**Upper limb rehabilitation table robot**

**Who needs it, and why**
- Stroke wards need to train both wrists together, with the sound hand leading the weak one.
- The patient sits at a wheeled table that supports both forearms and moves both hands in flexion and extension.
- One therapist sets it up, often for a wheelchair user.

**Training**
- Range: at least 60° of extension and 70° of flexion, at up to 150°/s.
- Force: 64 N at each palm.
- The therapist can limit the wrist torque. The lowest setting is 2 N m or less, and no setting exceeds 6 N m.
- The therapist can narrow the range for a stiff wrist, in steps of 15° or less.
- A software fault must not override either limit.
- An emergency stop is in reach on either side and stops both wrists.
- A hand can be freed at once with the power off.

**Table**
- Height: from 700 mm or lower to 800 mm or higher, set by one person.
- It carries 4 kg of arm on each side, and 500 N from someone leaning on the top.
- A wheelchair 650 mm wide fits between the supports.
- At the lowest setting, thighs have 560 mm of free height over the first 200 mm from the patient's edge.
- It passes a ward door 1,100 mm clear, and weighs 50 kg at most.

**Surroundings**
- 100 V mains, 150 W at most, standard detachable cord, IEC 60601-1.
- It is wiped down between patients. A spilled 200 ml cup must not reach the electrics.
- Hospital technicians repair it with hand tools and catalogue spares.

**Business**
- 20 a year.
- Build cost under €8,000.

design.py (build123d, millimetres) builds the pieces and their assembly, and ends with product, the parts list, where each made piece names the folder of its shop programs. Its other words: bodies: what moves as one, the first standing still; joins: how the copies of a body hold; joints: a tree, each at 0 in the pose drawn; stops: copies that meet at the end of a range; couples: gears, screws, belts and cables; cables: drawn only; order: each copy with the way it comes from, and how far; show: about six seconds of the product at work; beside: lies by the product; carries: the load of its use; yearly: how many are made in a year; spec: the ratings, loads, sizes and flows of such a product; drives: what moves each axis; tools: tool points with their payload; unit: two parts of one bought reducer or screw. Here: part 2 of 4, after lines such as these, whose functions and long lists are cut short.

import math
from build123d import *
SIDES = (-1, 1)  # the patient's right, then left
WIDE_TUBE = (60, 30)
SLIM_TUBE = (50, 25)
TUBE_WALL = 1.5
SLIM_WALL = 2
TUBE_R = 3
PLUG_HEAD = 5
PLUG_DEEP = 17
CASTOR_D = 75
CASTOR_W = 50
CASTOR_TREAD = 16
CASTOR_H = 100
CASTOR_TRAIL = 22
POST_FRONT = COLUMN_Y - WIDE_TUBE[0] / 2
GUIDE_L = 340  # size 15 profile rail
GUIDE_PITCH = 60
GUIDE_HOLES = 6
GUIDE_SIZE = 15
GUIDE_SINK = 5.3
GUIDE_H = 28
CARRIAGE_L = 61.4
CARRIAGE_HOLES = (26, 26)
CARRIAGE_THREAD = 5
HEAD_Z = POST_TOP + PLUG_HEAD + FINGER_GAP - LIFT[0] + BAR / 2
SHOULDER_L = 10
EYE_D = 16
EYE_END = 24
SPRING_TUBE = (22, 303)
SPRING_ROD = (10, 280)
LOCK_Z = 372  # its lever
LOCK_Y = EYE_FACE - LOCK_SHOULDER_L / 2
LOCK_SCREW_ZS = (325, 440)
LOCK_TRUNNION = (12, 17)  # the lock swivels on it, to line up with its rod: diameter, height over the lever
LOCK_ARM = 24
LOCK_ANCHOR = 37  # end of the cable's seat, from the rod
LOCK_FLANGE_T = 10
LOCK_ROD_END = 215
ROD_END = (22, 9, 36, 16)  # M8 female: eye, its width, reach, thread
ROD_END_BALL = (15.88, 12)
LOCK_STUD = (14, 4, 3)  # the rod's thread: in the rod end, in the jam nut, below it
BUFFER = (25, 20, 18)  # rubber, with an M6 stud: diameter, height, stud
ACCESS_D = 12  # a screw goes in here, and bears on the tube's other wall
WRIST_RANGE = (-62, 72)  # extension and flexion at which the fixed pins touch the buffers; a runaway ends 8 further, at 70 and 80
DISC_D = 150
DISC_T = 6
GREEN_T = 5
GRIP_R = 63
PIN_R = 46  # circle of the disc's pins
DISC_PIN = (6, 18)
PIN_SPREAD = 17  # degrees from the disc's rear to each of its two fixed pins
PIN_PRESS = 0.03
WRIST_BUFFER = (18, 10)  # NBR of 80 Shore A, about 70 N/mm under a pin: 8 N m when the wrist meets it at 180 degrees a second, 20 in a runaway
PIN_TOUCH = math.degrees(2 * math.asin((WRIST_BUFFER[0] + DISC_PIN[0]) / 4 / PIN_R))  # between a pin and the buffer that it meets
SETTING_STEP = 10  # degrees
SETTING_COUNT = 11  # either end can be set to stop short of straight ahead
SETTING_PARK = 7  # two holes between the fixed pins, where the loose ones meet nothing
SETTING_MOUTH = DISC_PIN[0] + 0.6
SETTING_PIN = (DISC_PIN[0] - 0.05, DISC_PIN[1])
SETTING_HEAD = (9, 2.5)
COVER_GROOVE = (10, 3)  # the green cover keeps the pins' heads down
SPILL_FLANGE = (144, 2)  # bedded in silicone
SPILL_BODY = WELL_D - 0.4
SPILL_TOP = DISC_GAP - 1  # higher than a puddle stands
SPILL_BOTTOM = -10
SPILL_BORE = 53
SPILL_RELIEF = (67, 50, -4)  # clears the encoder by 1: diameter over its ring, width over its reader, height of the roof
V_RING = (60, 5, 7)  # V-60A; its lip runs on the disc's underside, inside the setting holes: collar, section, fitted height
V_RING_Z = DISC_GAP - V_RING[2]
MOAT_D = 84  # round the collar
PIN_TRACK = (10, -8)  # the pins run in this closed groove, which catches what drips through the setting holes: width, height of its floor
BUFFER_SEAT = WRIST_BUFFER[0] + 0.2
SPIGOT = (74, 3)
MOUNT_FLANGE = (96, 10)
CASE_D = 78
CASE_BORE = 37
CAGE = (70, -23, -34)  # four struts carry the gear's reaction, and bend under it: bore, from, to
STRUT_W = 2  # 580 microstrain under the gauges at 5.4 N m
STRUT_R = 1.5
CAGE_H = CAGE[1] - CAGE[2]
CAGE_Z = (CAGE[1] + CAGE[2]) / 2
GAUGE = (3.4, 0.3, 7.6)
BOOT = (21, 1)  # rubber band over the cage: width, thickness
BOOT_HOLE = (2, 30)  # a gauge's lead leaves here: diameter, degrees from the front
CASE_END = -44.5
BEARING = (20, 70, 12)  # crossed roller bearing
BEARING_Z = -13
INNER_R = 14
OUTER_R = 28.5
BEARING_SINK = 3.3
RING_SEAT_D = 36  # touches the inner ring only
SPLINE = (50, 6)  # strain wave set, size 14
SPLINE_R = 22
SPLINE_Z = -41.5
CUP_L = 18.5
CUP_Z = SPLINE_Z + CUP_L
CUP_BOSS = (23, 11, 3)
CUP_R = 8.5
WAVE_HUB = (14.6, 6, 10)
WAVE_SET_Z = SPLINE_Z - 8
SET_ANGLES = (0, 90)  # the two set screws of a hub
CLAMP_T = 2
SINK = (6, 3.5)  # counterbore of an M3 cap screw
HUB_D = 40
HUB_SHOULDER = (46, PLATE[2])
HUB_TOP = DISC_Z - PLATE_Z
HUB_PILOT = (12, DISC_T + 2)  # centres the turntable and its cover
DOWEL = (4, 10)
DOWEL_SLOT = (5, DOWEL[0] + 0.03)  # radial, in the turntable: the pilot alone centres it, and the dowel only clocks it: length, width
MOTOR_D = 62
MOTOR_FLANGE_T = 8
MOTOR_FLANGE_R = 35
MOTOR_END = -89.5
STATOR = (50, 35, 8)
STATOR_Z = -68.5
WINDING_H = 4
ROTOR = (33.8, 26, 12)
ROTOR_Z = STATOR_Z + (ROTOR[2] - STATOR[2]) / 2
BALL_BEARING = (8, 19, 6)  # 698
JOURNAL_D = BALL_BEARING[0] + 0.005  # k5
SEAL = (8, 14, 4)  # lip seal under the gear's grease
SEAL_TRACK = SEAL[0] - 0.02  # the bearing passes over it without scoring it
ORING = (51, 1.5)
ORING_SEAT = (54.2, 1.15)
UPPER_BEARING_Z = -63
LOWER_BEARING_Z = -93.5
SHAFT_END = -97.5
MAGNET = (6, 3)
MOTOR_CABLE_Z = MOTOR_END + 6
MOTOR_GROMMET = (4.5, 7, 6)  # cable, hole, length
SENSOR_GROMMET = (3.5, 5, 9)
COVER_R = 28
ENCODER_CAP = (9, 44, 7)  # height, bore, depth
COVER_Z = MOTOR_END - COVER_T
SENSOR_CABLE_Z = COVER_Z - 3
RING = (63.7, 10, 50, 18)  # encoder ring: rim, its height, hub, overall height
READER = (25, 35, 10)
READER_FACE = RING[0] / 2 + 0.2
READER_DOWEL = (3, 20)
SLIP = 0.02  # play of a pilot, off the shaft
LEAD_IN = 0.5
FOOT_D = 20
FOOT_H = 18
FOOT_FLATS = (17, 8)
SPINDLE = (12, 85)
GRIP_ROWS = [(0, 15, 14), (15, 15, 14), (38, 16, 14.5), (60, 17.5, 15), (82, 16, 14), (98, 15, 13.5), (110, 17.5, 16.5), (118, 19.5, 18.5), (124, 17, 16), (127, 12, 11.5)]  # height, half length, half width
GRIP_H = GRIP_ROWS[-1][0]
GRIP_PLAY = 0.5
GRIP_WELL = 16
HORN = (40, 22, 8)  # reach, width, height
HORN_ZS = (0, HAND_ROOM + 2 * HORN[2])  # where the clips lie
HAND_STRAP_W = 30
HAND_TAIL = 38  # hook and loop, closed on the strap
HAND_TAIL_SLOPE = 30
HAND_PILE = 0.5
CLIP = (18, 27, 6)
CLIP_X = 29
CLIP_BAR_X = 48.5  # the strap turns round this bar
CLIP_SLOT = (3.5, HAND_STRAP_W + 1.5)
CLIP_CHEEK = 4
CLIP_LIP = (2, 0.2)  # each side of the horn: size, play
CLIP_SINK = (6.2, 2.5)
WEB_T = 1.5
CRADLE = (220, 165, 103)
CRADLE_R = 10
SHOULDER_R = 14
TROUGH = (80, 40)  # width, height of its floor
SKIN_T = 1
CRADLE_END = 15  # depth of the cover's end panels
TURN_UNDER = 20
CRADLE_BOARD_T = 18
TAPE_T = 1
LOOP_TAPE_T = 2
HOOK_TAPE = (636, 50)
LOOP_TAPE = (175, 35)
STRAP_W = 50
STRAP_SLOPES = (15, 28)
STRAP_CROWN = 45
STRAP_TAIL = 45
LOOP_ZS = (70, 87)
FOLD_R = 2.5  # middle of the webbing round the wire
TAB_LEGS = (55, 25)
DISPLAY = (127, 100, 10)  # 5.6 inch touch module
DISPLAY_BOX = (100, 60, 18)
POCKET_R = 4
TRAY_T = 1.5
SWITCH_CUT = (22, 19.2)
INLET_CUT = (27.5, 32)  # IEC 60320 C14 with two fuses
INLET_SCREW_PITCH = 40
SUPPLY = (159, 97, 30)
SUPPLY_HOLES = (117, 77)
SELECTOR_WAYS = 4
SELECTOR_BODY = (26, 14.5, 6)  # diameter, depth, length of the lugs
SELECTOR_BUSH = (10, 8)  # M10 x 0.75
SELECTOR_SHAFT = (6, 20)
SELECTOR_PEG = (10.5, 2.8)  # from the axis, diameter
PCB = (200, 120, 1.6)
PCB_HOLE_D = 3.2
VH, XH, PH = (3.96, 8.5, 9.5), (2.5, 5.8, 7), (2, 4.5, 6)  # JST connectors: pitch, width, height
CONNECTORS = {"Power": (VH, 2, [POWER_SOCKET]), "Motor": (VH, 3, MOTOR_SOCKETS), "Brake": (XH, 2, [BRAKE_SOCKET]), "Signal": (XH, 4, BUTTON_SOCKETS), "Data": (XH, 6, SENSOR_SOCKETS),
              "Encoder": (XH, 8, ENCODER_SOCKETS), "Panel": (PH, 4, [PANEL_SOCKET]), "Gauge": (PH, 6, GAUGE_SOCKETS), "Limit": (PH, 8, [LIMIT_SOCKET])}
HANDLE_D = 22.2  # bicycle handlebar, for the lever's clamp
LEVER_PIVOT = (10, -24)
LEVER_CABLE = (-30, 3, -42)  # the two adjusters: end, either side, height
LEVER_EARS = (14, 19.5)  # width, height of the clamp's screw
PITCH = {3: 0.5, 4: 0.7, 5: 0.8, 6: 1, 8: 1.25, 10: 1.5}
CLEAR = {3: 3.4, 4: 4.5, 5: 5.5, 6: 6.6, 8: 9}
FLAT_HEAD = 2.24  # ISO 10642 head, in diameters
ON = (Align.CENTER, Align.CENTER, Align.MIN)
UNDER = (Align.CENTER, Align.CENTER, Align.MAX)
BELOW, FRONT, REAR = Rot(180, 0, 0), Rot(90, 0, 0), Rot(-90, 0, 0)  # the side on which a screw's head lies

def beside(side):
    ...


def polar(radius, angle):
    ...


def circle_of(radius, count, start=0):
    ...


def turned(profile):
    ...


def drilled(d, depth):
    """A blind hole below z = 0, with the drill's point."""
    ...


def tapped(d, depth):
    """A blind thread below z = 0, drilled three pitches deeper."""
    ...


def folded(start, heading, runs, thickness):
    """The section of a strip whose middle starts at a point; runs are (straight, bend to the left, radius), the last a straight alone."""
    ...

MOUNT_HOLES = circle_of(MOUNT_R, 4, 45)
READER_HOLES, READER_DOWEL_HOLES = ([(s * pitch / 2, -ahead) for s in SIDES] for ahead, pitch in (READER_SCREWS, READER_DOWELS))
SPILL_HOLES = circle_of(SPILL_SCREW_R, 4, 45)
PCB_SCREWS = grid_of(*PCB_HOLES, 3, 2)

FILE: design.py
def make_controller_board():
    with BuildPart() as board:
        with BuildSketch():
            Rectangle(*PCB[:2])
            with Locations(*PCB_SCREWS):
                Circle(PCB_HOLE_D / 2, mode=Mode.SUBTRACT)
            for _, ways, places in (CONNECTORS["Power"], CONNECTORS["Motor"]):  # the heavy sockets' pins
                with Locations(*[Pos(x, y) * Rot(0, 0, turn) for x, y, turn in places]):
                    with GridLocations(VH[0], 0, ways, 1):
                        Circle(0.85, mode=Mode.SUBTRACT)
        extrude(amount=PCB[2])
    return board.part


# ---------------------------------------------------------------- wrist actuator

OUTER_HOLES = circle_of(OUTER_R, 6)
INNER_HOLES = circle_of(INNER_R, 6)
SPLINE_HOLES = circle_of(SPLINE_R, 6)
CUP_HOLES = circle_of(CUP_R, 6, 30)
MOTOR_HOLES = circle_of(MOTOR_FLANGE_R, 4, 45)
COVER_HOLES = circle_of(COVER_R, 4, 45)
DISC_HOLES = circle_of(INNER_R, 3, 30)
DOWEL_AT = polar(INNER_R, 90)

FLANGE_THREAD = 7
GEAR_HOUSING_PROFILE = [
    (SPLINE[0] + SLIP, CASE_END, LEAD_IN), (CASE_D, CASE_END, 0.5), (CASE_D, -MOUNT_FLANGE[1]), (MOUNT_FLANGE[0], -MOUNT_FLANGE[1], 0.5), (MOUNT_FLANGE[0], 0, 0.5), (SPIGOT[0], 0), (*SPIGOT, LEAD_IN),
    (BEARING[1] + SLIP, SPIGOT[1], LEAD_IN), (BEARING[1] + SLIP, BEARING_Z), (47, BEARING_Z), (47, BEARING_Z - 1), (CASE_BORE, BEARING_Z - 1, LEAD_IN),
    (CASE_BORE, CAGE[1]), CAGE[:2], CAGE[::2], (CASE_BORE, CAGE[2]), (CASE_BORE, SPLINE_Z, LEAD_IN), (SPLINE[0] + SLIP, SPLINE_Z)]


def make_gear_housing():
    with BuildPart() as housing:
        add(turned(GEAR_HOUSING_PROFILE))
        with BuildSketch(*[Plane.XZ.rotated((0, 0, 90 * k)).offset(CASE_D / 4) for k in range(4)]):  # windows, on each side of each strut
            with Locations((0, CAGE_Z)):
                with GridLocations(STRUT_W + CASE_D / 2, 0, 2, 1):
                    RectangleRounded(CASE_D / 2, CAGE_H, STRUT_R)
        extrude(amount=CASE_D / 2, mode=Mode.SUBTRACT)
        with Locations(*MOUNT_HOLES):
            Hole(2)  # M4
        with Locations(*READER_HOLES):
            Hole(1.5)  # M3
        with Locations(*READER_DOWEL_HOLES):
            Hole((READER_DOWEL[0] - SLIP) / 2)
        with Locations(*[(x, y, BEARING_Z) for x, y in OUTER_HOLES]):
            Hole(1.5, BEARING_Z - CAGE[1] + 1)  # M3
        with Locations(*[(x, y, SPLINE_Z) for x, y in SPLINE_HOLES]):
            Hole(1.5, CAGE[2] - SPLINE_Z + 1)  # M3
        with Locations(*[Pos(x, y, CASE_END) * BELOW for x, y in MOTOR_HOLES]):  # blind, so that no oil creeps out
            add(tapped(3, FLANGE_THREAD), mode=Mode.SUBTRACT)
    return housing.part


BOOT_BORE = CASE_D + 0.04


def make_gauge_boot():
    with BuildPart() as boot:  # keeps grease in and dust off the gauges; its ends are butted and glued
        Cylinder(BOOT_BORE / 2 + BOOT[1], BOOT[0])
        Hole(BOOT_BORE / 2)
        with Locations(*[Rot(0, 0, s * BOOT_HOLE[1]) * Pos(0, -BOOT_BORE / 2) * FRONT for s in SIDES]):
            Hole(BOOT_HOLE[0] / 2, 2 * BOOT[1])
    return boot.part


WAVE_END = SPLINE_Z - WAVE_HUB[2]
GEAR_FLOOR = WAVE_END - 0.5
SEAL_Z = GEAR_FLOOR - SEAL[2] - 0.3
UPPER_SEAT = UPPER_BEARING_Z + BALL_BEARING[2]
MOTOR_ROOF = UPPER_BEARING_Z - 0.5
MOTOR_THREAD = 10
PLUG_THREAD = 7
MOTOR_HOUSING_PROFILE = [
    (STATOR[0] + 0.05, MOTOR_END, LEAD_IN), (MOTOR_D, MOTOR_END, 0.5), (MOTOR_D, CASE_END - MOTOR_FLANGE_T), (CASE_D, CASE_END - MOTOR_FLANGE_T, 0.5), (CASE_D, CASE_END, 0.5),
    (ORING_SEAT[0], CASE_END), (ORING_SEAT[0], CASE_END - ORING_SEAT[1]), (SPLINE[0] + SLIP, CASE_END - ORING_SEAT[1], 0.3), (SPLINE[0] + SLIP, GEAR_FLOOR), (SEAL[1], GEAR_FLOOR, 0.3), (SEAL[1], SEAL_Z),
    (12.5, SEAL_Z), (12.5, UPPER_SEAT), (BALL_BEARING[1], UPPER_SEAT), (BALL_BEARING[1], MOTOR_ROOF, 0.3), (STATOR[0] - 2, MOTOR_ROOF), (STATOR[0] - 2, STATOR_Z), (STATOR[0] + 0.05, STATOR_Z)]


def make_motor_housing():
    with BuildPart() as housing:
        add(turned(MOTOR_HOUSING_PROFILE))
        with Locations(*MOTOR_HOLES):
            Hole(CLEAR[3] / 2, -MOTOR_END)
        with Locations(*[Pos(x, y, MOTOR_END) * BELOW for x, y in COVER_HOLES]):
            add(tapped(3, MOTOR_THREAD), mode=Mode.SUBTRACT)
        with Locations(Pos(0, -MOTOR_D / 2, MOTOR_CABLE_Z) * FRONT):
            Hole(MOTOR_GROMMET[1] / 2, 8)
        with Locations(Pos(CASE_D / 2, 0, WAVE_SET_Z) * beside(1)):  # the key reaches the wave generator's set screws here, one after the other
            Hole(2, PLUG_THREAD)  # M4
            Hole((4 - PITCH[4]) / 2, (CASE_D - SPLINE[0]) / 2 + 1)
    return housing.part


COVER_PILOT = LOWER_BEARING_Z + BALL_BEARING[2]
END_COVER_PROFILE = [
    (15, COVER_Z, 0.3), (ENCODER_CAP[1] - 0.05, COVER_Z, LEAD_IN), (ENCODER_CAP[1] - 0.05, COVER_Z + 1.5), (MOTOR_D, COVER_Z + 1.5, 0.5), (MOTOR_D, MOTOR_END, 0.5), (STATOR[0] + 0.05 - SLIP, MOTOR_END),
    (STATOR[0] + 0.05 - SLIP, COVER_PILOT, LEAD_IN), (BALL_BEARING[1] + 0.01, COVER_PILOT, 0.3), (BALL_BEARING[1] + 0.01, LOWER_BEARING_Z - 1), (15, LOWER_BEARING_Z - 1)]


def make_end_cover():
    with BuildPart() as cover:
        add(turned(END_COVER_PROFILE))
        with Locations(*COVER_HOLES):
            Hole(CLEAR[3] / 2, -SHAFT_END)
    return cover.part


CAP_END = COVER_Z - ENCODER_CAP[0]
CAP_FLOOR = COVER_Z - ENCODER_CAP[2]
SENSOR_D = 28
ENCODER_CAP_PROFILE = [
    (0, CAP_END), (MOTOR_D, CAP_END, 0.5), (MOTOR_D, COVER_Z + 1.5, 0.5), (ENCODER_CAP[1], COVER_Z + 1.5, LEAD_IN), (ENCODER_CAP[1], CAP_FLOOR + 1),
    (SENSOR_D + 0.1, CAP_FLOOR + 1), (SENSOR_D + 0.1, CAP_FLOOR), (0, CAP_FLOOR)]


def make_encoder_cap():
    with BuildPart() as cap:
        add(turned(ENCODER_CAP_PROFILE))
        with Locations(*COVER_HOLES):
            Hole(CLEAR[3] / 2, -CAP_END)
        with Locations(Pos(0, -MOTOR_D / 2, SENSOR_CABLE_Z) * FRONT):
            Hole(SENSOR_GROMMET[1] / 2, 10)
    return cap.part


MAGNET_Z = SHAFT_END - 0.5
SHAFT_THREAD = 6
SHAFT_FLAT = (2.5, WAVE_END + 0.5)  # for the set screw: from the axis, its lower end
ROTOR_SHAFT_PROFILE = [
    (0, MAGNET_Z + MAGNET[1]), (MAGNET[0] + 0.05, MAGNET_Z + MAGNET[1]), (MAGNET[0] + 0.05, SHAFT_END), (JOURNAL_D, SHAFT_END, 0.3), (JOURNAL_D, COVER_PILOT),
    (11, COVER_PILOT), (11, ROTOR_Z - ROTOR[2]), (ROTOR[1] - 0.03, ROTOR_Z - ROTOR[2], LEAD_IN), (ROTOR[1] - 0.03, ROTOR_Z), (29, ROTOR_Z), (29, ROTOR_Z + 2, 0.3),
    (11, ROTOR_Z + 2), (11, UPPER_BEARING_Z), (JOURNAL_D, UPPER_BEARING_Z), (JOURNAL_D, UPPER_SEAT), (SEAL_TRACK, UPPER_SEAT + 0.5), (SEAL_TRACK, WAVE_END, LEAD_IN),
    (WAVE_HUB[1] - 0.01, WAVE_END), (WAVE_HUB[1] - 0.01, SPLINE_Z - 0.3, 0.3), (0, SPLINE_Z - 0.3)]


def make_rotor_shaft():
    with BuildPart() as shaft:
        add(turned(ROTOR_SHAFT_PROFILE))
        with Locations((0, 0, SPLINE_Z - 0.3)):
            add(tapped(3, SHAFT_THREAD), mode=Mode.SUBTRACT)
        with Locations((SHAFT_FLAT[0], 0, SHAFT_FLAT[1])):
            Box(WAVE_HUB[1], WAVE_HUB[1], WAVE_HUB[2], align=(Align.MIN, Align.CENTER, Align.MIN), mode=Mode.SUBTRACT)
    return shaft.part


ADAPTER_THREAD = 6.5
ADAPTER_PROFILE = [
    (0, CUP_Z - 2.5), (CUP_BOSS[1] - SLIP, CUP_Z - 2.5, LEAD_IN), (CUP_BOSS[1] - SLIP, CUP_Z), (21.5, CUP_Z), (21.5, CUP_Z + 1), (RING_SEAT_D, CUP_Z + 1), (RING_SEAT_D, BEARING_Z, 0.3),
    (BEARING[0] - SLIP, BEARING_Z), (BEARING[0] - SLIP, BEARING_Z + 3, LEAD_IN), (0, BEARING_Z + 3)]


def make_cup_adapter():
    with BuildPart() as adapter:
        add(turned(ADAPTER_PROFILE))
        with Locations(*[Pos(x, y, CUP_Z + 1) * BELOW for x, y in INNER_HOLES]):
            CounterBoreHole(CLEAR[3] / 2, SINK[0] / 2, SINK[1])
        with Locations(*[Pos(x, y, CUP_Z) * BELOW for x, y in CUP_HOLES]):
            add(tapped(3, ADAPTER_THREAD), mode=Mode.SUBTRACT)
    return adapter.part


def make_clamp_ring():
    with BuildPart() as ring:  # spreads the screws' grip over the flexspline's boss
        with BuildSketch():
            Circle(CUP_BOSS[0] / 2 + 1)
            Circle(4.5, mode=Mode.SUBTRACT)
            with Locations(*CUP_HOLES):
                Circle(CLEAR[3] / 2, mode=Mode.SUBTRACT)
        extrude(amount=CLAMP_T)
    return ring.part


BEARING_TOP = BEARING_Z + BEARING[2]
HUB_THREAD = 12
HUB_PROFILE = [
    (0, BEARING_TOP - 3), (BEARING[0] - SLIP, BEARING_TOP - 3, LEAD_IN), (BEARING[0] - SLIP, BEARING_TOP), (RING_SEAT_D, BEARING_TOP, 0.3), (RING_SEAT_D, BEARING_TOP + 2),
    (HUB_SHOULDER[0], BEARING_TOP + 2, 0.5), (*HUB_SHOULDER, 0.3), (HUB_D - SLIP, HUB_SHOULDER[1]), (HUB_D - SLIP, HUB_TOP, LEAD_IN), (HUB_PILOT[0] - SLIP, HUB_TOP),
    (HUB_PILOT[0] - SLIP, HUB_TOP + HUB_PILOT[1], LEAD_IN), (0, HUB_TOP + HUB_PILOT[1])]
DOWEL_DEEP = 6


def make_output_hub():
    with BuildPart() as hub:
        add(turned(HUB_PROFILE))
        with Locations((0, 0, HUB_TOP)):
            with Locations(*INNER_HOLES):
                CounterBoreHole(CLEAR[3] / 2, SINK[0] / 2, SINK[1])
            with Locations(*DISC_HOLES):
                add(tapped(4, HUB_THREAD), mode=Mode.SUBTRACT)
            with Locations(DOWEL_AT):
                add(drilled(DOWEL[0] - SLIP, DOWEL_DEEP + 1), mode=Mode.SUBTRACT)
    return hub.part


# ---------------------------------------------------------------- turntable and grip; +x points to the grip


DISC_PINS, PARKING_HOLES = ([polar(PIN_R, 180 + s * angle) for s in SIDES] for angle in (PIN_SPREAD, SETTING_PARK))
SETTING_HOLES = [polar(PIN_R, 180 + s * (PIN_SPREAD + SETTING_STEP * (k + 1))) for s in SIDES for k in range(SETTING_COUNT)] + PARKING_HOLES


def make_turntable():
    with BuildPart() as disc:
        Cylinder(DISC_D / 2, DISC_T, align=ON)
        with Locations(BELOW):
            CounterSinkHole(HUB_PILOT[0] / 2, HUB_PILOT[0] / 2 + LEAD_IN, counter_sink_angle=90)
        with Locations(*[(x, y, DISC_T) for x, y in DISC_HOLES]):
            CounterSinkHole(CLEAR[4] / 2, FLAT_HEAD * 2, counter_sink_angle=90)
        with BuildSketch():
            with Locations(DOWEL_AT):
                SlotOverall(*DOWEL_SLOT, rotation=90)
        extrude(amount=DISC_T, mode=Mode.SUBTRACT)
        with Locations(*DISC_PINS):
            Hole((DISC_PIN[0] - PIN_PRESS) / 2)
        with Locations(*[(x, y, DISC_T) for x, y in SETTING_HOLES]):
            CounterSinkHole(DISC_PIN[0] / 2, SETTING_MOUTH / 2, counter_sink_angle=90)
        with Locations(Pos(GRIP_R, 0) * BELOW):
            CounterSinkHole(CLEAR[6] / 2, FLAT_HEAD * 3, counter_sink_angle=90)
    return disc.part


SETTING_PIN_PROFILE = [(0, -SETTING_PIN[1]), (SETTING_PIN[0], -SETTING_PIN[1], LEAD_IN), (SETTING_PIN[0], 0), (SETTING_HEAD[0], 0, LEAD_IN), (*SETTING_HEAD, 0.3), (0, SETTING_HEAD[1])]


def make_setting_pin():
    with BuildPart() as pin:
        add(turned(SETTING_PIN_PROFILE))
    return pin.part


COVER_SEAT = (HUB_PILOT[0] + 0.2, HUB_PILOT[1] - DISC_T + 0.5)
MAGNET_SEAT = MAGNET[0] + 0.1


def make_green_cover():
    with BuildPart() as cover:  # magnets hold it on the turntable's screws; it lifts off by hand
        with BuildSketch() as face:
            Circle(DISC_D / 2)
            with Locations((GRIP_R + FOOT_D / 2, 0)):
                SlotCenterToCenter(FOOT_D, FOOT_D + 1, mode=Mode.SUBTRACT)
            fillet(face.vertices().group_by(Axis.X)[-1], 2)
        extrude(amount=GREEN_T)
        with BuildSketch():
            Circle(PIN_R + COVER_GROOVE[0] / 2)
            Circle(PIN_R - COVER_GROOVE[0] / 2, mode=Mode.SUBTRACT)
        extrude(amount=COVER_GROOVE[1], mode=Mode.SUBTRACT)
        Hole(COVER_SEAT[0] / 2, COVER_SEAT[1])
        with Locations(*DISC_HOLES):
            Hole(MAGNET_SEAT / 2, MAGNET[1])
    return cover.part


BUFFER_ANGLE = (WRIST_RANGE[1] - WRIST_RANGE[0]) / 2 + PIN_SPREAD + PIN_TOUCH  # either side of the ring's rear
BUFFER_SEATS = [polar(PIN_R, 90 + s * BUFFER_ANGLE) for s in SIDES]
SPILL_PROFILE = [
    (SPILL_RELIEF[0], SPILL_BOTTOM, LEAD_IN), (SPILL_BODY, SPILL_BOTTOM, 1), (SPILL_BODY, 0), (SPILL_FLANGE[0], 0), (*SPILL_FLANGE, 0.5), (SPILL_BODY, SPILL_FLANGE[1]), (SPILL_BODY, SPILL_TOP, 0.5),
    (SPILL_BORE, SPILL_TOP), (SPILL_BORE, SPILL_RELIEF[2], LEAD_IN), SPILL_RELIEF[::2]]


def pin_track():
    """The groove from one buffer's seat round the rear to the other."""
    with BuildSketch(mode=Mode.PRIVATE) as track:
        SlotArc(Edge.make_three_point_arc(BUFFER_SEATS[0], (0, PIN_R), BUFFER_SEATS[1]), PIN_TRACK[0])
    return track.sketch


def make_spill_ring():
    with BuildPart() as ring:  # the reader lies under it at -y
        add(turned(SPILL_PROFILE))
        with BuildSketch(Plane.XY.offset(V_RING_Z)):
            Circle(MOAT_D / 2)
            Circle(V_RING[0] / 2, mode=Mode.SUBTRACT)
        extrude(amount=SPILL_TOP - V_RING_Z, mode=Mode.SUBTRACT)
        chamfer(ring.edges().group_by(Axis.Z)[-1].filter_by(lambda edge: math.isclose(edge.radius, V_RING[0] / 2)), LEAD_IN)
        with BuildSketch(Plane.XY.offset(PIN_TRACK[1])):
            add(pin_track())
            with Locations(*BUFFER_SEATS):
                Circle(BUFFER_SEAT / 2)
        extrude(amount=SPILL_TOP - PIN_TRACK[1], mode=Mode.SUBTRACT)
        with Locations((0, 0, SPILL_RELIEF[2])):
            Box(SPILL_RELIEF[1], SPILL_BODY, -SPILL_BOTTOM, align=(Align.CENTER, Align.MAX, Align.MAX), mode=Mode.SUBTRACT)
        with Locations(*[(x, y, SPILL_FLANGE[1]) for x, y in SPILL_HOLES]):
            CounterSinkHole(CLEAR[3] / 2, 3, counter_sink_angle=90)
    return ring.part


def make_wrist_buffer():
    with BuildPart() as buffer:
        Cylinder(WRIST_BUFFER[0] / 2, WRIST_BUFFER[1], align=ON)
    return buffer.part


SPINDLE_TOP = FOOT_H + SPINDLE[1]
SPINDLE_THREADS = (12, 11)
SPINDLE_PROFILE = [(0, 0), (FOOT_D, 0, 0.5), (FOOT_D, FOOT_H, 0.5), (SPINDLE[0], FOOT_H), (SPINDLE[0], SPINDLE_TOP, 1), (0, SPINDLE_TOP)]


def make_grip_spindle():
    with BuildPart() as spindle:
        add(turned(SPINDLE_PROFILE))
        with Locations(BELOW):
            add(tapped(6, SPINDLE_THREADS[0]), mode=Mode.SUBTRACT)
        with Locations((0, 0, SPINDLE_TOP)):
            add(tapped(5, SPINDLE_THREADS[1]), mode=Mode.SUBTRACT)
        with Locations(*[(0, s * (FOOT_FLATS[0] + FOOT_D) / 2, 0) for s in SIDES]):  # spanner flats
            Box(FOOT_D, FOOT_D, FOOT_FLATS[1], align=ON, mode=Mode.SUBTRACT)
    return spindle.part


def make_grip():
    with BuildPart() as grip:  # the strap lies at +x
        for z, long, wide in GRIP_ROWS:
            with BuildSketch(Plane.XY.offset(z)):
                Ellipse(long, wide)
        loft()
        with BuildSketch(Plane.XY.offset(HORN_ZS[0]), Plane.XY.offset(HORN_ZS[1] - HORN[2])):
            RectangleRounded(*HORN[:2], 5, align=(Align.MIN, Align.CENTER))
        extrude(amount=HORN[2])
        Hole((SPINDLE[0] + GRIP_PLAY) / 2)
        with Locations((0, 0, GRIP_H)):
            Hole(GRIP_WELL / 2, GRIP_H - SPINDLE[1] + GRIP_PLAY)
        with Locations(*[(CLIP_X, 0, z) for z in HORN_ZS]):
            Hole(1.15, HORN[2] - 1)
    return grip.part


def make_strap_clip():
    long, wide, high = CLIP
    bar = CLIP_BAR_X - CLIP_X
    slot = bar - high / 2 - CLIP_SLOT[0]
    with BuildPart() as clip:  # an eye for the strap; it lies on its horn with z = 0, the screw at the origin
        with BuildSketch() as plan:
            Rectangle(long, wide)
            with Locations((slot - CLIP_CHEEK, 0)):
                Rectangle(CLIP_CHEEK + CLIP_SLOT[0] + high, CLIP_SLOT[1] + 2 * CLIP_CHEEK, align=(Align.MIN, Align.CENTER))
            fillet(plan.vertices(), 2.5)
        extrude(amount=high)
        fillet(clip.faces().sort_by(Axis.Z)[-1].edges(), 1.5)
        with Locations((slot, 0)):
            Box(long, CLIP_SLOT[1], high, align=(Align.MIN, Align.CENTER, Align.MIN), mode=Mode.SUBTRACT)
        with Locations(Pos(bar, 0, high / 2) * FRONT):
            Cylinder(high / 2 - 0.1, CLIP_SLOT[1] + CLIP_CHEEK)
        with GridLocations(0, HORN[1] + CLIP_LIP[0] + 2 * CLIP_LIP[1], 1, 2):
            Box(long - 6, CLIP_LIP[0], CLIP_LIP[0], align=UNDER)
        with Locations((0, 0, high)):
            CounterBoreHole(CLEAR[3] / 2, CLIP_SINK[0] / 2, CLIP_SINK[1])
    return clip.part


def hand_strap_path():
    """Start, heading and runs of a strap that goes through both clips, and is folded back on itself at each."""
    r, slope = (CLIP[2] + WEB_T) / 2, math.radians(HAND_TAIL_SLOPE)
    slant = (2 * r * math.cos(slope) - WEB_T - HAND_PILE) / math.sin(slope)
    drop = slant * math.cos(slope) + 2 * r * math.sin(slope)
    start = (CLIP_BAR_X - r + WEB_T + HAND_PILE, HORN_ZS[1] + CLIP[2] / 2 - drop - HAND_TAIL)
    fold = 180 + HAND_TAIL_SLOPE
    return start, 90, [(HAND_TAIL, -HAND_TAIL_SLOPE, r), (slant, fold, r), (HORN_ZS[1] - HORN_ZS[0] + CLIP[2], fold, r), (slant, -HAND_TAIL_SLOPE, r), (HAND_TAIL,)]


def make_hand_strap():
    with BuildPart() as strap:  # keeps weak fingers round the grip; either tail is pulled open to free the hand, or to set the length
        with BuildSketch(Plane.XZ):
            add(folded(*hand_strap_path(), WEB_T))
        extrude(amount=HAND_STRAP_W / 2, both=True)
    return strap.part


# ---------------------------------------------------------------- forearm cradle


def cradle_body(inset, bottom):
    """The cradle's shape from a height upward, that far inside its outer face."""
    with BuildPart(mode=Mode.PRIVATE) as body:
        with BuildSketch(Plane.XZ) as section:
            with Locations((0, bottom)):
                Rectangle(CRADLE[0] - 2 * inset, CRADLE[2] - inset - bottom, align=(Align.CENTER, Align.MIN))
            with Locations((0, TROUGH[1] - inset + CRADLE[2])):
                SlotOverall(2 * CRADLE[2], TROUGH[0] + 2 * inset, rotation=90, mode=Mode.SUBTRACT)
            fillet(section.vertices().group_by(Axis.Y)[-1], SHOULDER_R - inset)
        extrude(amount=CRADLE[1] / 2 - inset, both=True)
        ends = body.faces().filter_by(Axis.Y).edges()
        fillet([edge for edge in ends if edge.center().Z > bottom + 1], CRADLE_R - inset)
    return body.part

def make_cradle_board():
    with BuildPart() as board:
        with BuildSketch():
            RectangleRounded(CRADLE[0] - 2 * SKIN_T, CRADLE[1] - 2 * SKIN_T, CRADLE_R - SKIN_T)
        extrude(amount=CRADLE_BOARD_T)
        chamfer(board.faces().sort_by(Axis.Z)[0].edges(), SKIN_T)
    return board.part


def make_cradle_pad():
    with BuildPart() as pad:
        add(cradle_body(SKIN_T, CRADLE_BOARD_T))
    return pad.part


def cover_path():
    """Start, heading and runs of the cover's middle panel, from under the board, over both shoulders and back under it."""
    edge, shoulder, trough = 1.5 * SKIN_T, SHOULDER_R - SKIN_T / 2, (TROUGH[0] + SKIN_T) / 2
    under, side = TURN_UNDER - 2 * SKIN_T, CRADLE[2] - SHOULDER_R - SKIN_T
    top, wall = (CRADLE[0] - TROUGH[0]) / 2 - 2 * SHOULDER_R, CRADLE[2] - SHOULDER_R - TROUGH[1] - TROUGH[0] / 2
    runs = [(under, 90, edge), (side, 90, shoulder), (top, 90, shoulder), (wall, -180, trough), (wall, 90, shoulder), (top, 90, shoulder), (side, 90, edge), (under,)]
    return (CRADLE[0] / 2 - TURN_UNDER, -SKIN_T / 2), 0, runs


COVER_W = CRADLE[1] - 2 * CRADLE_END


def make_cradle_cover():
    with BuildPart() as cover:  # sewn to the two end panels; the seam allowances lie inside
        with BuildSketch(Plane.XZ):
            add(folded(*cover_path(), SKIN_T))
        extrude(amount=COVER_W / 2, both=True)
    return cover.part


def upholstered(inset):
    """The cradle with the cloth turned under its board, that far inside the cloth's outer face."""
    with BuildPart(mode=Mode.PRIVATE) as body:
        add(cradle_body(inset, inset - SKIN_T))
        fillet(body.faces().sort_by(Axis.Z)[0].edges(), 2 * SKIN_T - inset)
    return body.part


def make_cradle_end():
    with BuildPart() as panel:  # the one at +y
        add(upholstered(0))
        add(upholstered(SKIN_T), mode=Mode.SUBTRACT)
        split(bisect_by=Plane.XZ.offset(-COVER_W / 2), keep=Keep.BOTTOM)
    return panel.part


def arm_strap_path(slope):
    """Start, heading and runs of a strap that goes through a loop on each side and is folded back on itself."""
    centre = Vector(CRADLE[0] / 2 - SHOULDER_R, CRADLE[2] - SHOULDER_R)
    inner, turn, drop = SHOULDER_R + WEB_T / 2, 90 - slope, centre.Y - LOOP_ZS[1]
    outer = inner + 2 * FOLD_R
    rise = (centre.X + (inner - STRAP_CROWN) * math.sin(math.radians(slope))) / math.cos(math.radians(slope))
    start = centre + Vector(*polar(outer, turn)) - Vector(*polar(STRAP_TAIL, -slope))
    runs = [(STRAP_TAIL, -turn, outer), (drop, -180, FOLD_R), (drop, turn, inner), (rise, 2 * slope, STRAP_CROWN), (rise, turn, inner), (drop, -180, FOLD_R), (drop, -turn, outer), (STRAP_TAIL,)]
    return (start.X, start.Y), -slope, runs


def arm_strap(slope):
    with BuildPart() as strap:
        with BuildSketch(Plane.XZ):
            add(folded(*arm_strap_path(slope), WEB_T))
        extrude(amount=STRAP_W / 2, both=True)
    return strap.part


def make_wrist_strap():
    return arm_strap(STRAP_SLOPES[0])


def make_elbow_strap():
    return arm_strap(STRAP_SLOPES[1])


TAB_START = (-FOLD_R, -TAB_LEGS[0])
TAB_RUNS = [(TAB_LEGS[0], -180, FOLD_R), (TAB_LEGS[1],)]


def make_loop_tab():
    with BuildPart() as tab:  # folded over the loop's lower wire, which lies on the y axis
        with BuildSketch(Plane.XZ):
            add(folded(TAB_START, 90, TAB_RUNS, WEB_T))
        extrude(amount=STRAP_W / 2, both=True)
    return tab.part


def make_hook_tape():
    with BuildPart() as tape:
        Box(*HOOK_TAPE, TAPE_T, align=ON)
    return tape.part


def make_loop_tape():
    with BuildPart() as tape:
        Box(*LOOP_TAPE, LOOP_TAPE_T, align=ON)
    return tape.part


# ---------------------------------------------------------------- bought units


def make_castor_stem():
    with BuildPart() as stem:
        add(turned([(0, -36), (10, -36), (10, 15, 1), (0, 15)]))
        with BuildSketch():
            RegularPolygon(8, 6, major_radius=False)
        extrude(amount=-3)
    return stem.part


CASTOR_AXLE = (CASTOR_TRAIL, 0, CASTOR_D / 2 - CASTOR_H)


def make_castor_body():
    gap = CASTOR_W - 2 * CASTOR_TREAD - 0.6
    with BuildPart() as body:
        with Locations((0, 0, -3.2)):
            Cylinder(11, CASTOR_H - 49, align=UNDER)
        with Locations(Pos(*CASTOR_AXLE) * FRONT):
            Cylinder(CASTOR_D / 2 - 3, gap)
            with Locations((0, 0, CASTOR_W / 4 + gap / 4), (0, 0, -CASTOR_W / 4 - gap / 4)):  # room for the wheels
                Cylinder(CASTOR_D / 2 + 1, (CASTOR_W - gap) / 2, mode=Mode.SUBTRACT)
            Cylinder(3, CASTOR_W - 8)
        with Locations((CASTOR_TRAIL + 24, 0, CASTOR_AXLE[2] + 24)):  # brake pedal
            Box(26, gap - 2, 4)
        Hole(5.1, 36.2)
    return body.part


def make_castor_wheel():
    with BuildPart() as wheel:  # its outer face on z = 0
        Cylinder(CASTOR_D / 2, CASTOR_TREAD, align=UNDER)
        fillet(wheel.edges().filter_by(GeomType.CIRCLE), 4)
        Hole(CASTOR_D * 0.38, 2)
        with Locations((0, 0, -CASTOR_TREAD)):
            Hole(3.1, CASTOR_TREAD - 3.5)
    return wheel.part


def make_wheel_cap():
    with BuildPart() as cap:
        add(turned([(0, -2), (CASTOR_D * 0.76, -2), (CASTOR_D * 0.76, 0), (20, 1), (0, 1)]))
    return cap.part


def tube_plug(wide, high, wall):
    with BuildPart() as plug:  # the tube runs down from z = 0
        with BuildSketch():
            RectangleRounded(wide, high, TUBE_R)
        extrude(amount=PLUG_HEAD)
        fillet(plug.faces().sort_by(Axis.Z)[-1].edges(), 2)
        with BuildSketch():
            RectangleRounded(wide - 6.4, high - 6.4, 0.5)
        extrude(amount=-PLUG_DEEP)
        with BuildSketch(*[Plane.XY.offset(-3.7 * k) for k in range(1, 5)]):  # ribs, drawn as the tube has bent them
            RectangleRounded(wide - 2 * wall, high - 2 * wall, TUBE_R - wall)
        extrude(amount=0.9)
        Box(wide - 9.6, high - 9.6, PLUG_DEEP, align=UNDER, mode=Mode.SUBTRACT)
    return plug.part


def make_wide_plug():
    return tube_plug(*WIDE_TUBE, TUBE_WALL)


def make_slim_plug():
    return tube_plug(*SLIM_TUBE, SLIM_WALL)


def make_hole_plug():
    shank = ACCESS_D - 0.1
    with BuildPart() as plug:
        add(turned([(0, 1.5), (15.5, 1.5, 0.3), (15.5, 0), (shank, 0), (shank, -TUBE_WALL), (shank + 0.7, -3.8), (shank - 1, -9.5), (shank - 2.2, -9.5), (shank - 2.2, 0), (0, 0)]))
        with Locations((0, 0, -0.8)):
            with PolarLocations(ACCESS_D / 2, 4):  # slots between the fingers
                Box(6, 1.5, 10, align=UNDER, mode=Mode.SUBTRACT)
    return plug.part


def guide_section(play):
    half, waist = GUIDE_SIZE / 2 + play, 5.5 + play
    with BuildSketch(mode=Mode.PRIVATE) as section:
        Polygon((0, -play), (half, -play), (half, 6.8), (waist, 8.7), (waist, 10.2), (half, 12), (half, 14.2 + play), (half - 0.8, GUIDE_SIZE + play), (0, GUIDE_SIZE + play), align=None)
        mirror(about=Plane.YZ)
    return section.sketch


def make_guide_rail():
    with BuildPart() as rail:
        extrude(Plane.YZ * guide_section(0), amount=GUIDE_L / 2, both=True)
        with Locations((0, 0, GUIDE_SIZE)):
            with GridLocations(GUIDE_PITCH, 0, GUIDE_HOLES, 1):
                CounterBoreHole(CLEAR[4] / 2, 3.75, GUIDE_SINK)
    return rail.part


def make_carriage():
    with BuildPart() as carriage:
        with Locations((0, 0, GUIDE_H)):
            Box(39.4, 34, GUIDE_H - 4.3, align=UNDER)
            with Locations((0, 0, -1)):  # end caps
                Box(CARRIAGE_L, 33, GUIDE_H - 5.3, align=UNDER)
            with GridLocations(*CARRIAGE_HOLES, 2, 2):
                Hole(2, CARRIAGE_THREAD)  # M4
        with Locations(Pos(CARRIAGE_L / 2, 0, GUIDE_H - 8) * beside(1)):  # grease nipple
            Cylinder(2, 5, align=ON)
        extrude(Plane.YZ * guide_section(0.15), amount=GUIDE_L / 2, both=True, mode=Mode.SUBTRACT)
    return carriage.part


def make_buffer_stud():
    plate = BUFFER[0] - 2
    return turned([(0, -BUFFER[2]), (6, -BUFFER[2], 0.6), (6, 0), (plate, 0), (plate, 2), (0, 2)])


def make_buffer_rubber():
    plate = BUFFER[0] - 2
    return turned([(0, 2), (plate, 2), (plate, 0), (BUFFER[0], 0), (BUFFER[0] - 4, BUFFER[1], 1), (0, BUFFER[1])])


def eye():
    """A flat eye round the y axis, its neck pointing down."""
    with BuildPart(mode=Mode.PRIVATE) as end:
        with BuildSketch(Plane.XZ):
            Circle(EYE_D / 2)
            Rectangle(14, EYE_END - 3, align=(Align.CENTER, Align.MAX))
            Circle(4.05, mode=Mode.SUBTRACT)
        extrude(amount=SHOULDER_L / 2, both=True)
        with Locations((0, 0, -EYE_END)):
            Cylinder(4.5, 4, align=ON)
    return end.part


def make_spring_tube():
    d, end = SPRING_TUBE[0], -EYE_END - SPRING_TUBE[1]
    with BuildPart() as tube:
        add(turned([(0, -EYE_END), (d, -EYE_END, 3), (d, end + 15), (d - 1.2, end + 14), (d, end + 13), (d, end, 1.5), (SPRING_ROD[0] + 0.2, end), (SPRING_ROD[0] + 0.2, -EYE_END - 6), (0, -EYE_END - 6)]))
        add(eye())
    return tube.part


def make_spring_rod():
    d, length = SPRING_ROD
    with BuildPart() as rod:
        add(turned([(0, -EYE_END), (d, -EYE_END), (d, -EYE_END - length, 1), (0, -EYE_END - length)]))
        add(eye())
    return rod.part


LOCK_STUD_TOP = LOCK_STUD[0] - ROD_END[2]
LOCK_STUD_END = LOCK_STUD_TOP - sum(LOCK_STUD)


def make_lock_rod():
    end = LOCK_ROD_END - HEAD_Z
    return turned([(0, LOCK_STUD_TOP), (8, LOCK_STUD_TOP, 0.8), (8, LOCK_STUD_END), (10, LOCK_STUD_END), (10, end, 1), (0, end)])


def make_rod_end():
    head, wide, reach, tapped_l = ROD_END
    with BuildPart() as body:  # round the y axis, its shank pointing down
        with Locations(FRONT):
            Cylinder(head / 2, wide)
        fillet(body.edges().filter_by(GeomType.CIRCLE), 1.3)
        with Locations((0, 0, -reach)):
            Cylinder(6.25, reach - 9.5, align=ON)
        with BuildSketch(Plane.XY.offset(-reach)):
            RegularPolygon(7, 6, major_radius=False)
        extrude(amount=5)
        with Locations((0, 0, -reach)):
            Hole(4, tapped_l)  # M8
        Sphere(ROD_END_BALL[0] / 2 + 0.03, mode=Mode.SUBTRACT)
    return body.part


def make_rod_end_ball():
    d, wide = ROD_END_BALL
    with BuildPart() as ball:
        Sphere(d / 2)
        Box(d, wide, d, mode=Mode.INTERSECT)
        with Locations(FRONT):
            Hole(4)
    return ball.part


LOCK_BACK = POST_FRONT - LOCK_Y
LOCK_FACE = LOCK_BACK - LOCK_FLANGE_T


def lock_trunnion(play):
    d, z = LOCK_TRUNNION
    pin = turned([(0, 0), (d + play, 0), (d + play, 7 - play), (d + 3 + play, 7 - play), (d + 3 + play, 9 + play), (0, 9 + play)])
    return Pos(0, LOCK_FACE, z) * FRONT * pin


def make_lock_flange():
    with BuildPart() as flange:
        with Locations((0, LOCK_BACK - LOCK_FLANGE_T / 2, sum(LOCK_SCREW_ZS) / 2 - LOCK_Z)):
            Box(24, LOCK_FLANGE_T, LOCK_SCREW_ZS[1] - LOCK_SCREW_ZS[0] + 26)
        add(lock_trunnion(0))
        with Locations(*[Pos(0, LOCK_BACK, z - LOCK_Z) * REAR for z in LOCK_SCREW_ZS]):
            Hole(3, LOCK_FLANGE_T)  # M6
    return flange.part


def make_right_lock():
    with BuildPart() as lock:  # the rod runs along z, the lever turns at z = 0, the cable comes from +x
        add(turned([(10.1, -105), (20, -105, 3), (20, -14), (24, -14, 1), (24, -4.3), (16, -4.3), (16, 4.3), (24, 4.3), (24, 28, 1), (17, 28), (17, 69, 1.5), (10.1, 69)]))
        with Locations((0, LOCK_FACE - 0.1, LOCK_TRUNNION[1])):
            Box(22, 11, 20, align=(Align.CENTER, Align.MAX, Align.CENTER))
        with BuildSketch(Plane.XY.offset(7)):  # arm that seats the cable's sheath
            Circle(13)
            with Locations((LOCK_ANCHOR - 6, -LOCK_ARM)):
                Circle(7)
            make_hull()
            Circle(8, mode=Mode.SUBTRACT)
        extrude(amount=6)
        with Locations((LOCK_ANCHOR - 5, -LOCK_ARM, 1.5)):
            Box(10, 10, 13)
        with Locations(Pos(LOCK_ANCHOR, -LOCK_ARM, 0) * beside(1)):
            Hole(1, 11)
        add(lock_trunnion(0.1), mode=Mode.SUBTRACT)
    return lock.part


def make_left_lock():
    return mirror(make_right_lock(), Plane.YZ)


def make_lock_lever():
    with BuildPart() as lever:
        with BuildSketch():
            Circle(12)
            with Locations((0, -LOCK_ARM)):
                Circle(5)
            make_hull()
            Circle(8.1, mode=Mode.SUBTRACT)
        extrude(amount=4, both=True)
    return lever.part


def make_lever_body():
    with BuildPart() as body:  # clamped round the x axis
        with BuildSketch(Plane.XZ) as side:
            Polygon((-8, -8), (8, -8), (19, -18), (19, -32), (4, -50), (-22, -50), (-22, -33), (-8, -24), align=None)
            fillet(side.vertices(), 3)
        extrude(amount=9, both=True)
        with Locations(beside(1)):
            Cylinder(16, 18)
            Hole(HANDLE_D / 2)
        with Locations((-8, 0, -15)):  # slot for the blade
            Box(40, 8.4, 40, align=(Align.MIN, Align.CENTER, Align.MAX), mode=Mode.SUBTRACT)
        with Locations(Pos(LEVER_PIVOT[0], 0, LEVER_PIVOT[1]) * FRONT):
            Cylinder(2.5, 20)
        with Locations(*[Pos(LEVER_CABLE[0], s * LEVER_CABLE[1], LEVER_CABLE[2]) * beside(1) for s in SIDES]):  # adjusters
            Cylinder(3.5, 12, align=ON)
            Hole(1, 24)
        with Locations((0, 0, LEVER_EARS[1])):  # ears of the clamp
            Box(12, LEVER_EARS[0], 12)
            Box(20, 1.5, 20, mode=Mode.SUBTRACT)
            with Locations(FRONT):
                Hole(2.5)  # M5
                Cylinder(CLEAR[5] / 2, LEVER_EARS[0], align=ON, mode=Mode.SUBTRACT)
    return body.part


def make_lever_blade():
    with BuildPart() as blade:
        with BuildSketch(Plane.XZ):
            with BuildLine():
                Spline((18, -30), (26, -42), (45, -47), (70, -55), (92, -68), (108, -83))
                Line((108, -83), (103, -88))
                Spline((103, -88), (88, -75), (67, -64), (42, -58), (15, -55), (2, -48))
                Polyline((2, -48), (3, -24), (17, -24), (18, -30))
            make_face()
            with Locations(LEVER_PIVOT):
                Circle(7.5)
                Circle(2.55, mode=Mode.SUBTRACT)
        extrude(amount=4, both=True)
        with Locations((105, 0, -85)):
            Sphere(6.5)
    return blade.part


BEARING_SEAL = (40.5, 45, 1)  # its lip is drawn as it is before the inner ring spreads it
BEARING_SEAL_ZS = (0.3, BEARING[2] - BEARING_SEAL[2] - 0.3)


def make_bearing_outer_ring():
    with BuildPart() as ring:
        add(turned([(BEARING_SEAL[1], 0), (BEARING[1], 0, 0.6), (*BEARING[1:], 0.6), (BEARING_SEAL[1], BEARING[2]), (BEARING_SEAL[1], BEARING_SEAL_ZS[1]), (42, BEARING_SEAL_ZS[1]), (42, 9.4), (48.8, 6), (42, 2.6),
                    (42, BEARING_SEAL_ZS[0] + BEARING_SEAL[2]), (BEARING_SEAL[1], BEARING_SEAL_ZS[0] + BEARING_SEAL[2])]))
        with Locations(*[(x, y, BEARING[2]) for x, y in OUTER_HOLES]):
            CounterBoreHole(CLEAR[3] / 2, 3.25, BEARING_SINK)
    return ring.part


def make_bearing_inner_ring():
    with BuildPart() as ring:  # the row of rollers is drawn as one ridge
        add(turned([(BEARING[0], 0, 0.6), (41, 0), (41, 2.6), (41.5, 2.6), (48.3, 6), (41.5, 9.4), (41, 9.4), (41, BEARING[2]), (BEARING[0], BEARING[2], 0.6)]))
        with Locations(*INNER_HOLES):
            Hole(1.5)  # M3
    return ring.part


def make_circular_spline():
    with BuildPart() as ring:  # the fine teeth are drawn as smooth faces
        add(turned([(35.6, 0), (SPLINE[0], 0, 0.5), (SPLINE[0], -SPLINE[1], 0.5), (35.6, -SPLINE[1])]))
        with Locations(*SPLINE_HOLES):
            Hole(1.75)
    return ring.part


def make_flexspline():
    boss, bore, thick = CUP_BOSS
    with BuildPart() as cup:
        add(turned([(bore, CUP_L, 0.3), (boss, CUP_L), (boss, CUP_L - 0.2), (34.9, CUP_L - 0.2, 1.6), (34.9, 0.4), (35.3, 0), (35.3, -SPLINE[1]), (34, -SPLINE[1]),
                    (34, CUP_L - 0.65, 1.4), (boss, CUP_L - 0.65), (boss, CUP_L - thick), (bore, CUP_L - thick)]))
        with Locations(*CUP_HOLES):
            Hole(1.75)
    return cup.part


def make_wave_generator():
    hub, bore, length = WAVE_HUB
    with BuildPart() as plug:
        add(turned([(bore, 0), (33.8, 0), (33.8, -5.7), (31.2, -5.7), (31.2, -3), (27.2, -3), (27.2, -5.7), (hub, -5.7), (hub, -length), (bore, -length, 0.3)]))
        with Locations(*[(x, y, -3) for x, y in circle_of(14.6, 23)]):
            Sphere(1.25)
        with Locations(*[Rot(0, 0, a) * Pos(hub / 2, 0, WAVE_SET_Z - SPLINE_Z) * beside(1) for a in SET_ANGLES]):
            Hole(1.5, hub / 2)  # M3
    return plug.part


def make_stator():
    with BuildPart() as stack:
        Cylinder(STATOR[0] / 2, STATOR[2], align=UNDER)
        chamfer(stack.edges().filter_by(GeomType.CIRCLE), 0.3)
        Hole(STATOR[1] / 2)
        with PolarLocations(STATOR[1] / 2, 18):
            Box(2.4, 1.2, STATOR[2], align=UNDER, mode=Mode.SUBTRACT)
    return stack.part


def make_winding():
    with BuildPart() as winding:  # the coils' ends, on one face of the stack
        add(turned([(37.6, 0), (46.8, 0), (46.8, WINDING_H, 1.2), (37.6, WINDING_H, 1.2)]))
        with Locations((0, 0, WINDING_H)):
            with PolarLocations(21.1, 18):
                Box(7, 0.8, 1.5 * WINDING_H, mode=Mode.SUBTRACT)
    return winding.part


def make_rotor():
    with BuildPart() as rotor:
        add(turned([(ROTOR[1], 0, 0.3), (ROTOR[0], 0), (ROTOR[0], -ROTOR[2]), (ROTOR[1], -ROTOR[2], 0.3)]))
        with PolarLocations(ROTOR[0] / 2, 20):
            Box(4.3, 0.5, ROTOR[2], align=UNDER, mode=Mode.SUBTRACT)
    return rotor.part


def make_motor_bearing_inner():
    return turned([(BALL_BEARING[0], 0, 0.3), (11.5, 0), (11.5, BALL_BEARING[2]), (BALL_BEARING[0], BALL_BEARING[2], 0.3)])


def make_motor_bearing_outer():
    return turned([(11.8, 0), (BALL_BEARING[1], 0, 0.3), (*BALL_BEARING[1:], 0.3), (11.8, BALL_BEARING[2])])


def make_shaft_seal():
    bore, outside, high = SEAL  # its open side faces the grease; the lip is drawn as it is before the shaft spreads it
    return turned([(bore + 1.6, 0), (outside + 0.1, 0, 0.2), (outside + 0.1, high, 0.2), (outside - 1.6, high), (outside - 1.6, 1.1), (bore + 2.4, 1.1), (bore + 2.4, high - 0.3), (bore + 1.4, high - 0.3),
                   (bore - 0.3, high - 1.1), (bore + 1.4, 1.1)])


def make_v_ring():
    collar, section, high = V_RING  # 54 in the bore and 9 high when free; it is drawn nearly as fitted, a little into its collar and into the disc
    bore, hinge, outside = 0.97 * collar, collar + 3, collar + 2 * section
    return turned([(bore, 0), (outside - 3, 0), (outside, 4.5), (hinge, 4.5), (hinge, 5), (outside + 3, high - 0.5), (outside + 2.6, high + 0.3), (bore, 5.5)])


def make_o_ring():
    with BuildPart() as ring:
        Torus(sum(ORING) / 2, ORING[1] / 2)
    return ring.part


def make_wave_washer():
    wave = lambda r: Edge.make_spline([(*polar(r, a), 0.375 * (1 + math.cos(math.radians(3 * a)))) for a in range(0, 360, 10)], periodic=True)
    with BuildPart() as spring:  # 1.9 high when free, drawn at its working height of 1
        extrude(Face.make_surface_from_curves(wave(7.65), wave(9.3)), amount=0.25, dir=(0, 0, 1))
    return spring.part


def make_magnet():
    return turned([(0, 0), (MAGNET[0], 0, 0.2), (*MAGNET, 0.2), (0, MAGNET[1])])


def make_motor_sensor():
    with BuildPart() as sensor:
        Cylinder(SENSOR_D / 2, 2.4, align=ON)
        Box(5, 4.4, 4, align=ON)
        with Locations((0, -10, 0)):
            Box(9, 4, 5.2, align=ON)
    return sensor.part


def make_torque_gauge():
    with BuildPart() as gauge:  # one grid at each end, where the strut bends most
        Box(*GAUGE, align=(Align.CENTER, Align.MAX, Align.CENTER))
    return gauge.part


RING_SET_Z = RING[1] + 4


def make_encoder_ring():
    with BuildPart() as ring:
        add(turned([(HUB_D, 0, 0.5), (RING[0], 0), RING[:2], (RING[2], RING[1]), (*RING[2:], 0.5), (HUB_D, RING[3], 0.5)]))
        with Locations(*[Rot(0, 0, a) * Pos(RING[2] / 2, 0, RING_SET_Z) * beside(1) for a in SET_ANGLES]):
            Hole(2, 6)  # M4
    return ring.part


def make_encoder_reader():
    with BuildPart() as reader:  # in front of the axis
        with Locations((0, -READER_FACE - READER[0] / 2)):
            Box(READER[1], READER[0], READER[2], align=ON)
        fillet(reader.edges().filter_by(Axis.Z), 1.5)
        with Locations(*[(x, y, READER[2]) for x, y in READER_HOLES]):
            CounterBoreHole(CLEAR[3] / 2, 2.9, 3.2)
        with Locations(*[Pos(x, y) * BELOW for x, y in READER_DOWEL_HOLES]):
            CounterSinkHole((READER_DOWEL[0] + SLIP) / 2, READER_DOWEL[0] / 2 + 0.3, counter_sink_angle=90)
        with Locations(Pos(0, -READER_FACE - READER[0], READER[2] / 2) * FRONT):
            Cylinder(3.5, 4, align=ON)
    return reader.part


def make_touch_panel():
    with BuildPart() as panel:
        with BuildSketch():
            RectangleRounded(*DISPLAY[:2], POCKET_R)
        extrude(amount=DISPLAY[2])
        Box(*DISPLAY_BOX, align=UNDER)
    return panel.part


def make_button_body():
    return turned([(0, -13), (22, -13), (22, 0), (29.5, 0), (29.5, 8, 1), (18.3, 8), (18.3, 2), (0, 2)])


def make_button_head():
    with BuildPart() as head:
        add(turned([(0, 7), (18, 7), (18, 13), (29, 13), (31, 21), (40, 25), (40, 31), (0, 31)]))
        fillet(head.edges().group_by(Axis.Z)[-1], 3)
    return head.part


def make_button_nut():
    with BuildPart() as nut_ring:
        Cylinder(14.5, 6, align=UNDER)
        with PolarLocations(14.5, 12):
            Hole(1.4)
        Hole(11)
    return nut_ring.part


def make_button_contacts():
    with BuildPart() as contacts:
        with Locations((0, 0, -13)):
            Box(29.5, 29.5, 6, align=UNDER)
        fillet(contacts.edges().filter_by(Axis.Z), 2)
        with Locations((0, 0, -19)):
            with GridLocations(0, 10, 1, 2):
                Box(38, 9.7, 28, align=UNDER)
        with Locations((0, 0, -39)):
            with GridLocations(38, 10, 2, 2):
                Box(12, 4.5, 4.5, mode=Mode.SUBTRACT)  # terminals
    return contacts.part


TERMINAL_X = SUPPLY[0] / 2 - 8.5
TERMINAL_YS = [-40.75 + 9.5 * k for k in range(7)]  # L, N, earth, 0 V twice, 24 V twice
SUPPLY_THREAD = 2  # a screw may go no deeper


def make_power_supply():
    with BuildPart() as supply:
        with Locations((-8.5, 0)):
            Box(SUPPLY[0] - 17, *SUPPLY[1:], align=ON)
        Box(*SUPPLY[:2], 1.5, align=ON)
        with Locations((TERMINAL_X - 1, TERMINAL_YS[3])):
            Box(15, 68, 17, align=ON)
            with GridLocations(0, 9.5, 1, 8):
                Box(15, 1.5, 25, align=ON)
        with Locations(*[(TERMINAL_X, y, 17) for y in TERMINAL_YS]):
            Cylinder(3.3, 2.5, align=ON)
        with Locations((TERMINAL_X - 1, TERMINAL_YS[3], 25)):  # finger guard
            Box(15, 68, 1.2, align=ON)
        with Locations((-8.5, 0, SUPPLY[2])):
            with GridLocations(8, 0, 16, 1):
                Box(4, 76, 2, mode=Mode.SUBTRACT)
        with GridLocations(*SUPPLY_HOLES, 2, 2):
            Hole(1.5, 2 * SUPPLY_THREAD)  # M3
    return supply.part


INLET_PINS = [(-7, 3), (7, 3), (0, 7)]  # L, N, earth


def inlet_mouth(play):
    with BuildSketch(mode=Mode.PRIVATE) as mouth:
        with Locations((0, 5)):
            Rectangle(24.6 - play, 16.6 - play)
        chamfer(mouth.vertices().group_by(Axis.Y)[-1], 5)
    return mouth.sketch


def make_mains_inlet():
    with BuildPart() as inlet:
        with BuildSketch():
            RectangleRounded(31, 36, 2)
            SlotCenterToCenter(INLET_SCREW_PITCH, 10)
        extrude(amount=3)
        with BuildSketch():
            RectangleRounded(INLET_CUT[0] - 0.4, INLET_CUT[1] - 0.4, 2.3)
        extrude(amount=-24)
        extrude(Plane.XY.offset(3) * inlet_mouth(0), amount=-16.5, mode=Mode.SUBTRACT)
        with Locations(*[(x, y, -24) for x, y in INLET_PINS]):
            Box(0.8, 4.8, 16)
        with Locations((0, 0, 3)):
            with GridLocations(INLET_SCREW_PITCH, 0, 2, 1):
                CounterSinkHole(CLEAR[3] / 2, FLAT_HEAD * 1.5, counter_sink_angle=90)
        with BuildSketch(Plane.XY.offset(3)):  # drawer for both fuses
            with Locations((0, -10.2)):
                Rectangle(24, 8)
                Rectangle(23, 7, mode=Mode.SUBTRACT)
        extrude(amount=-1.5, mode=Mode.SUBTRACT)
    return inlet.part


CORD_EXIT = (0, -28, 17)


def make_cord_connector():
    with BuildPart() as connector:  # angled C13
        with Locations((0, 3, 3.5)):
            Box(26, 26, 26, align=ON)
        fillet(connector.edges(), 3)
        extrude(Plane.XY.offset(3.5) * inlet_mouth(-0.04), amount=-17)
        with Locations(Pos(*CORD_EXIT) * REAR):
            Cone(4.5, 7, 20, align=ON)
    return connector.part


def make_mains_plug():
    with BuildPart() as plug:  # NEMA 5-15P, its cord leaves at +z
        with BuildSketch(Plane.XY, Plane.XY.offset(5)):
            RectangleRounded(26, 27, 7)
        with BuildSketch(Plane.XY.offset(26)):
            RectangleRounded(13, 11, 4)
        loft(ruled=True)
        Cylinder(4.5, 46, align=ON)
        with Locations((-6.35, 5.2), (6.35, 5.2)):
            Box(1.5, 6.35, 17.5, align=UNDER)
        with Locations((0, -6.7)):
            Cylinder(2.4, 20.6, align=UNDER)
    return plug.part


SWITCH_TABS = [(s * 5.5, y) for s in SIDES for y in (0, 7)]


def make_switch_housing():
    with BuildPart() as housing:
        Box(24, 21, 2, align=ON)
        fillet(housing.edges().filter_by(Axis.Z), 1)
        Box(SWITCH_CUT[0] - 0.3, SWITCH_CUT[1] - 0.3, 12.5, align=UNDER)
        with BuildSketch(Plane.YZ):  # snap wedges
            Polygon((9.4, -TRAY_T - 0.05), (10.1, -TRAY_T - 0.05), (9.4, -8), align=None)
            mirror(about=Plane.YZ)
        extrude(amount=4.8, both=True)
        Box(20.3, 16.9, 6, mode=Mode.SUBTRACT)
        with Locations(*[(x, y, -12.5) for x, y in SWITCH_TABS]):
            Box(4.8, 0.8, 7.5, align=UNDER)
    return housing.part


def make_switch_rocker():
    with BuildPart() as rocker:
        with BuildSketch(Plane.YZ):
            Polygon((-8.2, -3), (8.2, -3), (8.2, 2.3), (0, 2.5), (-8.2, 5.4), align=None)
        extrude(amount=10, both=True)
    return rocker.part


def make_selector_body():
    (d, deep, lug), (bush, high), bore = SELECTOR_BODY, SELECTOR_BUSH, SELECTOR_SHAFT[0] + 0.1
    with BuildPart() as body:  # it bears on the wall's inside with z = 0
        add(turned([(0, -deep), (d, -deep), (d, -0.6 * deep), (d - 1.6, -0.6 * deep), (d - 1.6, 0), (bush, 0), (bush, high, 0.5), (bore, high), (bore, -high / 2), (0, -high / 2)]))
        with Locations((SELECTOR_PEG[0], 0)):
            Cylinder(SELECTOR_PEG[1] / 2, 1.8, align=ON)
        with Locations((0, 0, -deep)):
            for r, count in ((10.75, 3 * SELECTOR_WAYS), (5, 3)):  # lugs of the ways, and of the three poles
                with PolarLocations(r, count, 15):
                    Box(0.5, 2, lug, align=UNDER)
    return body.part
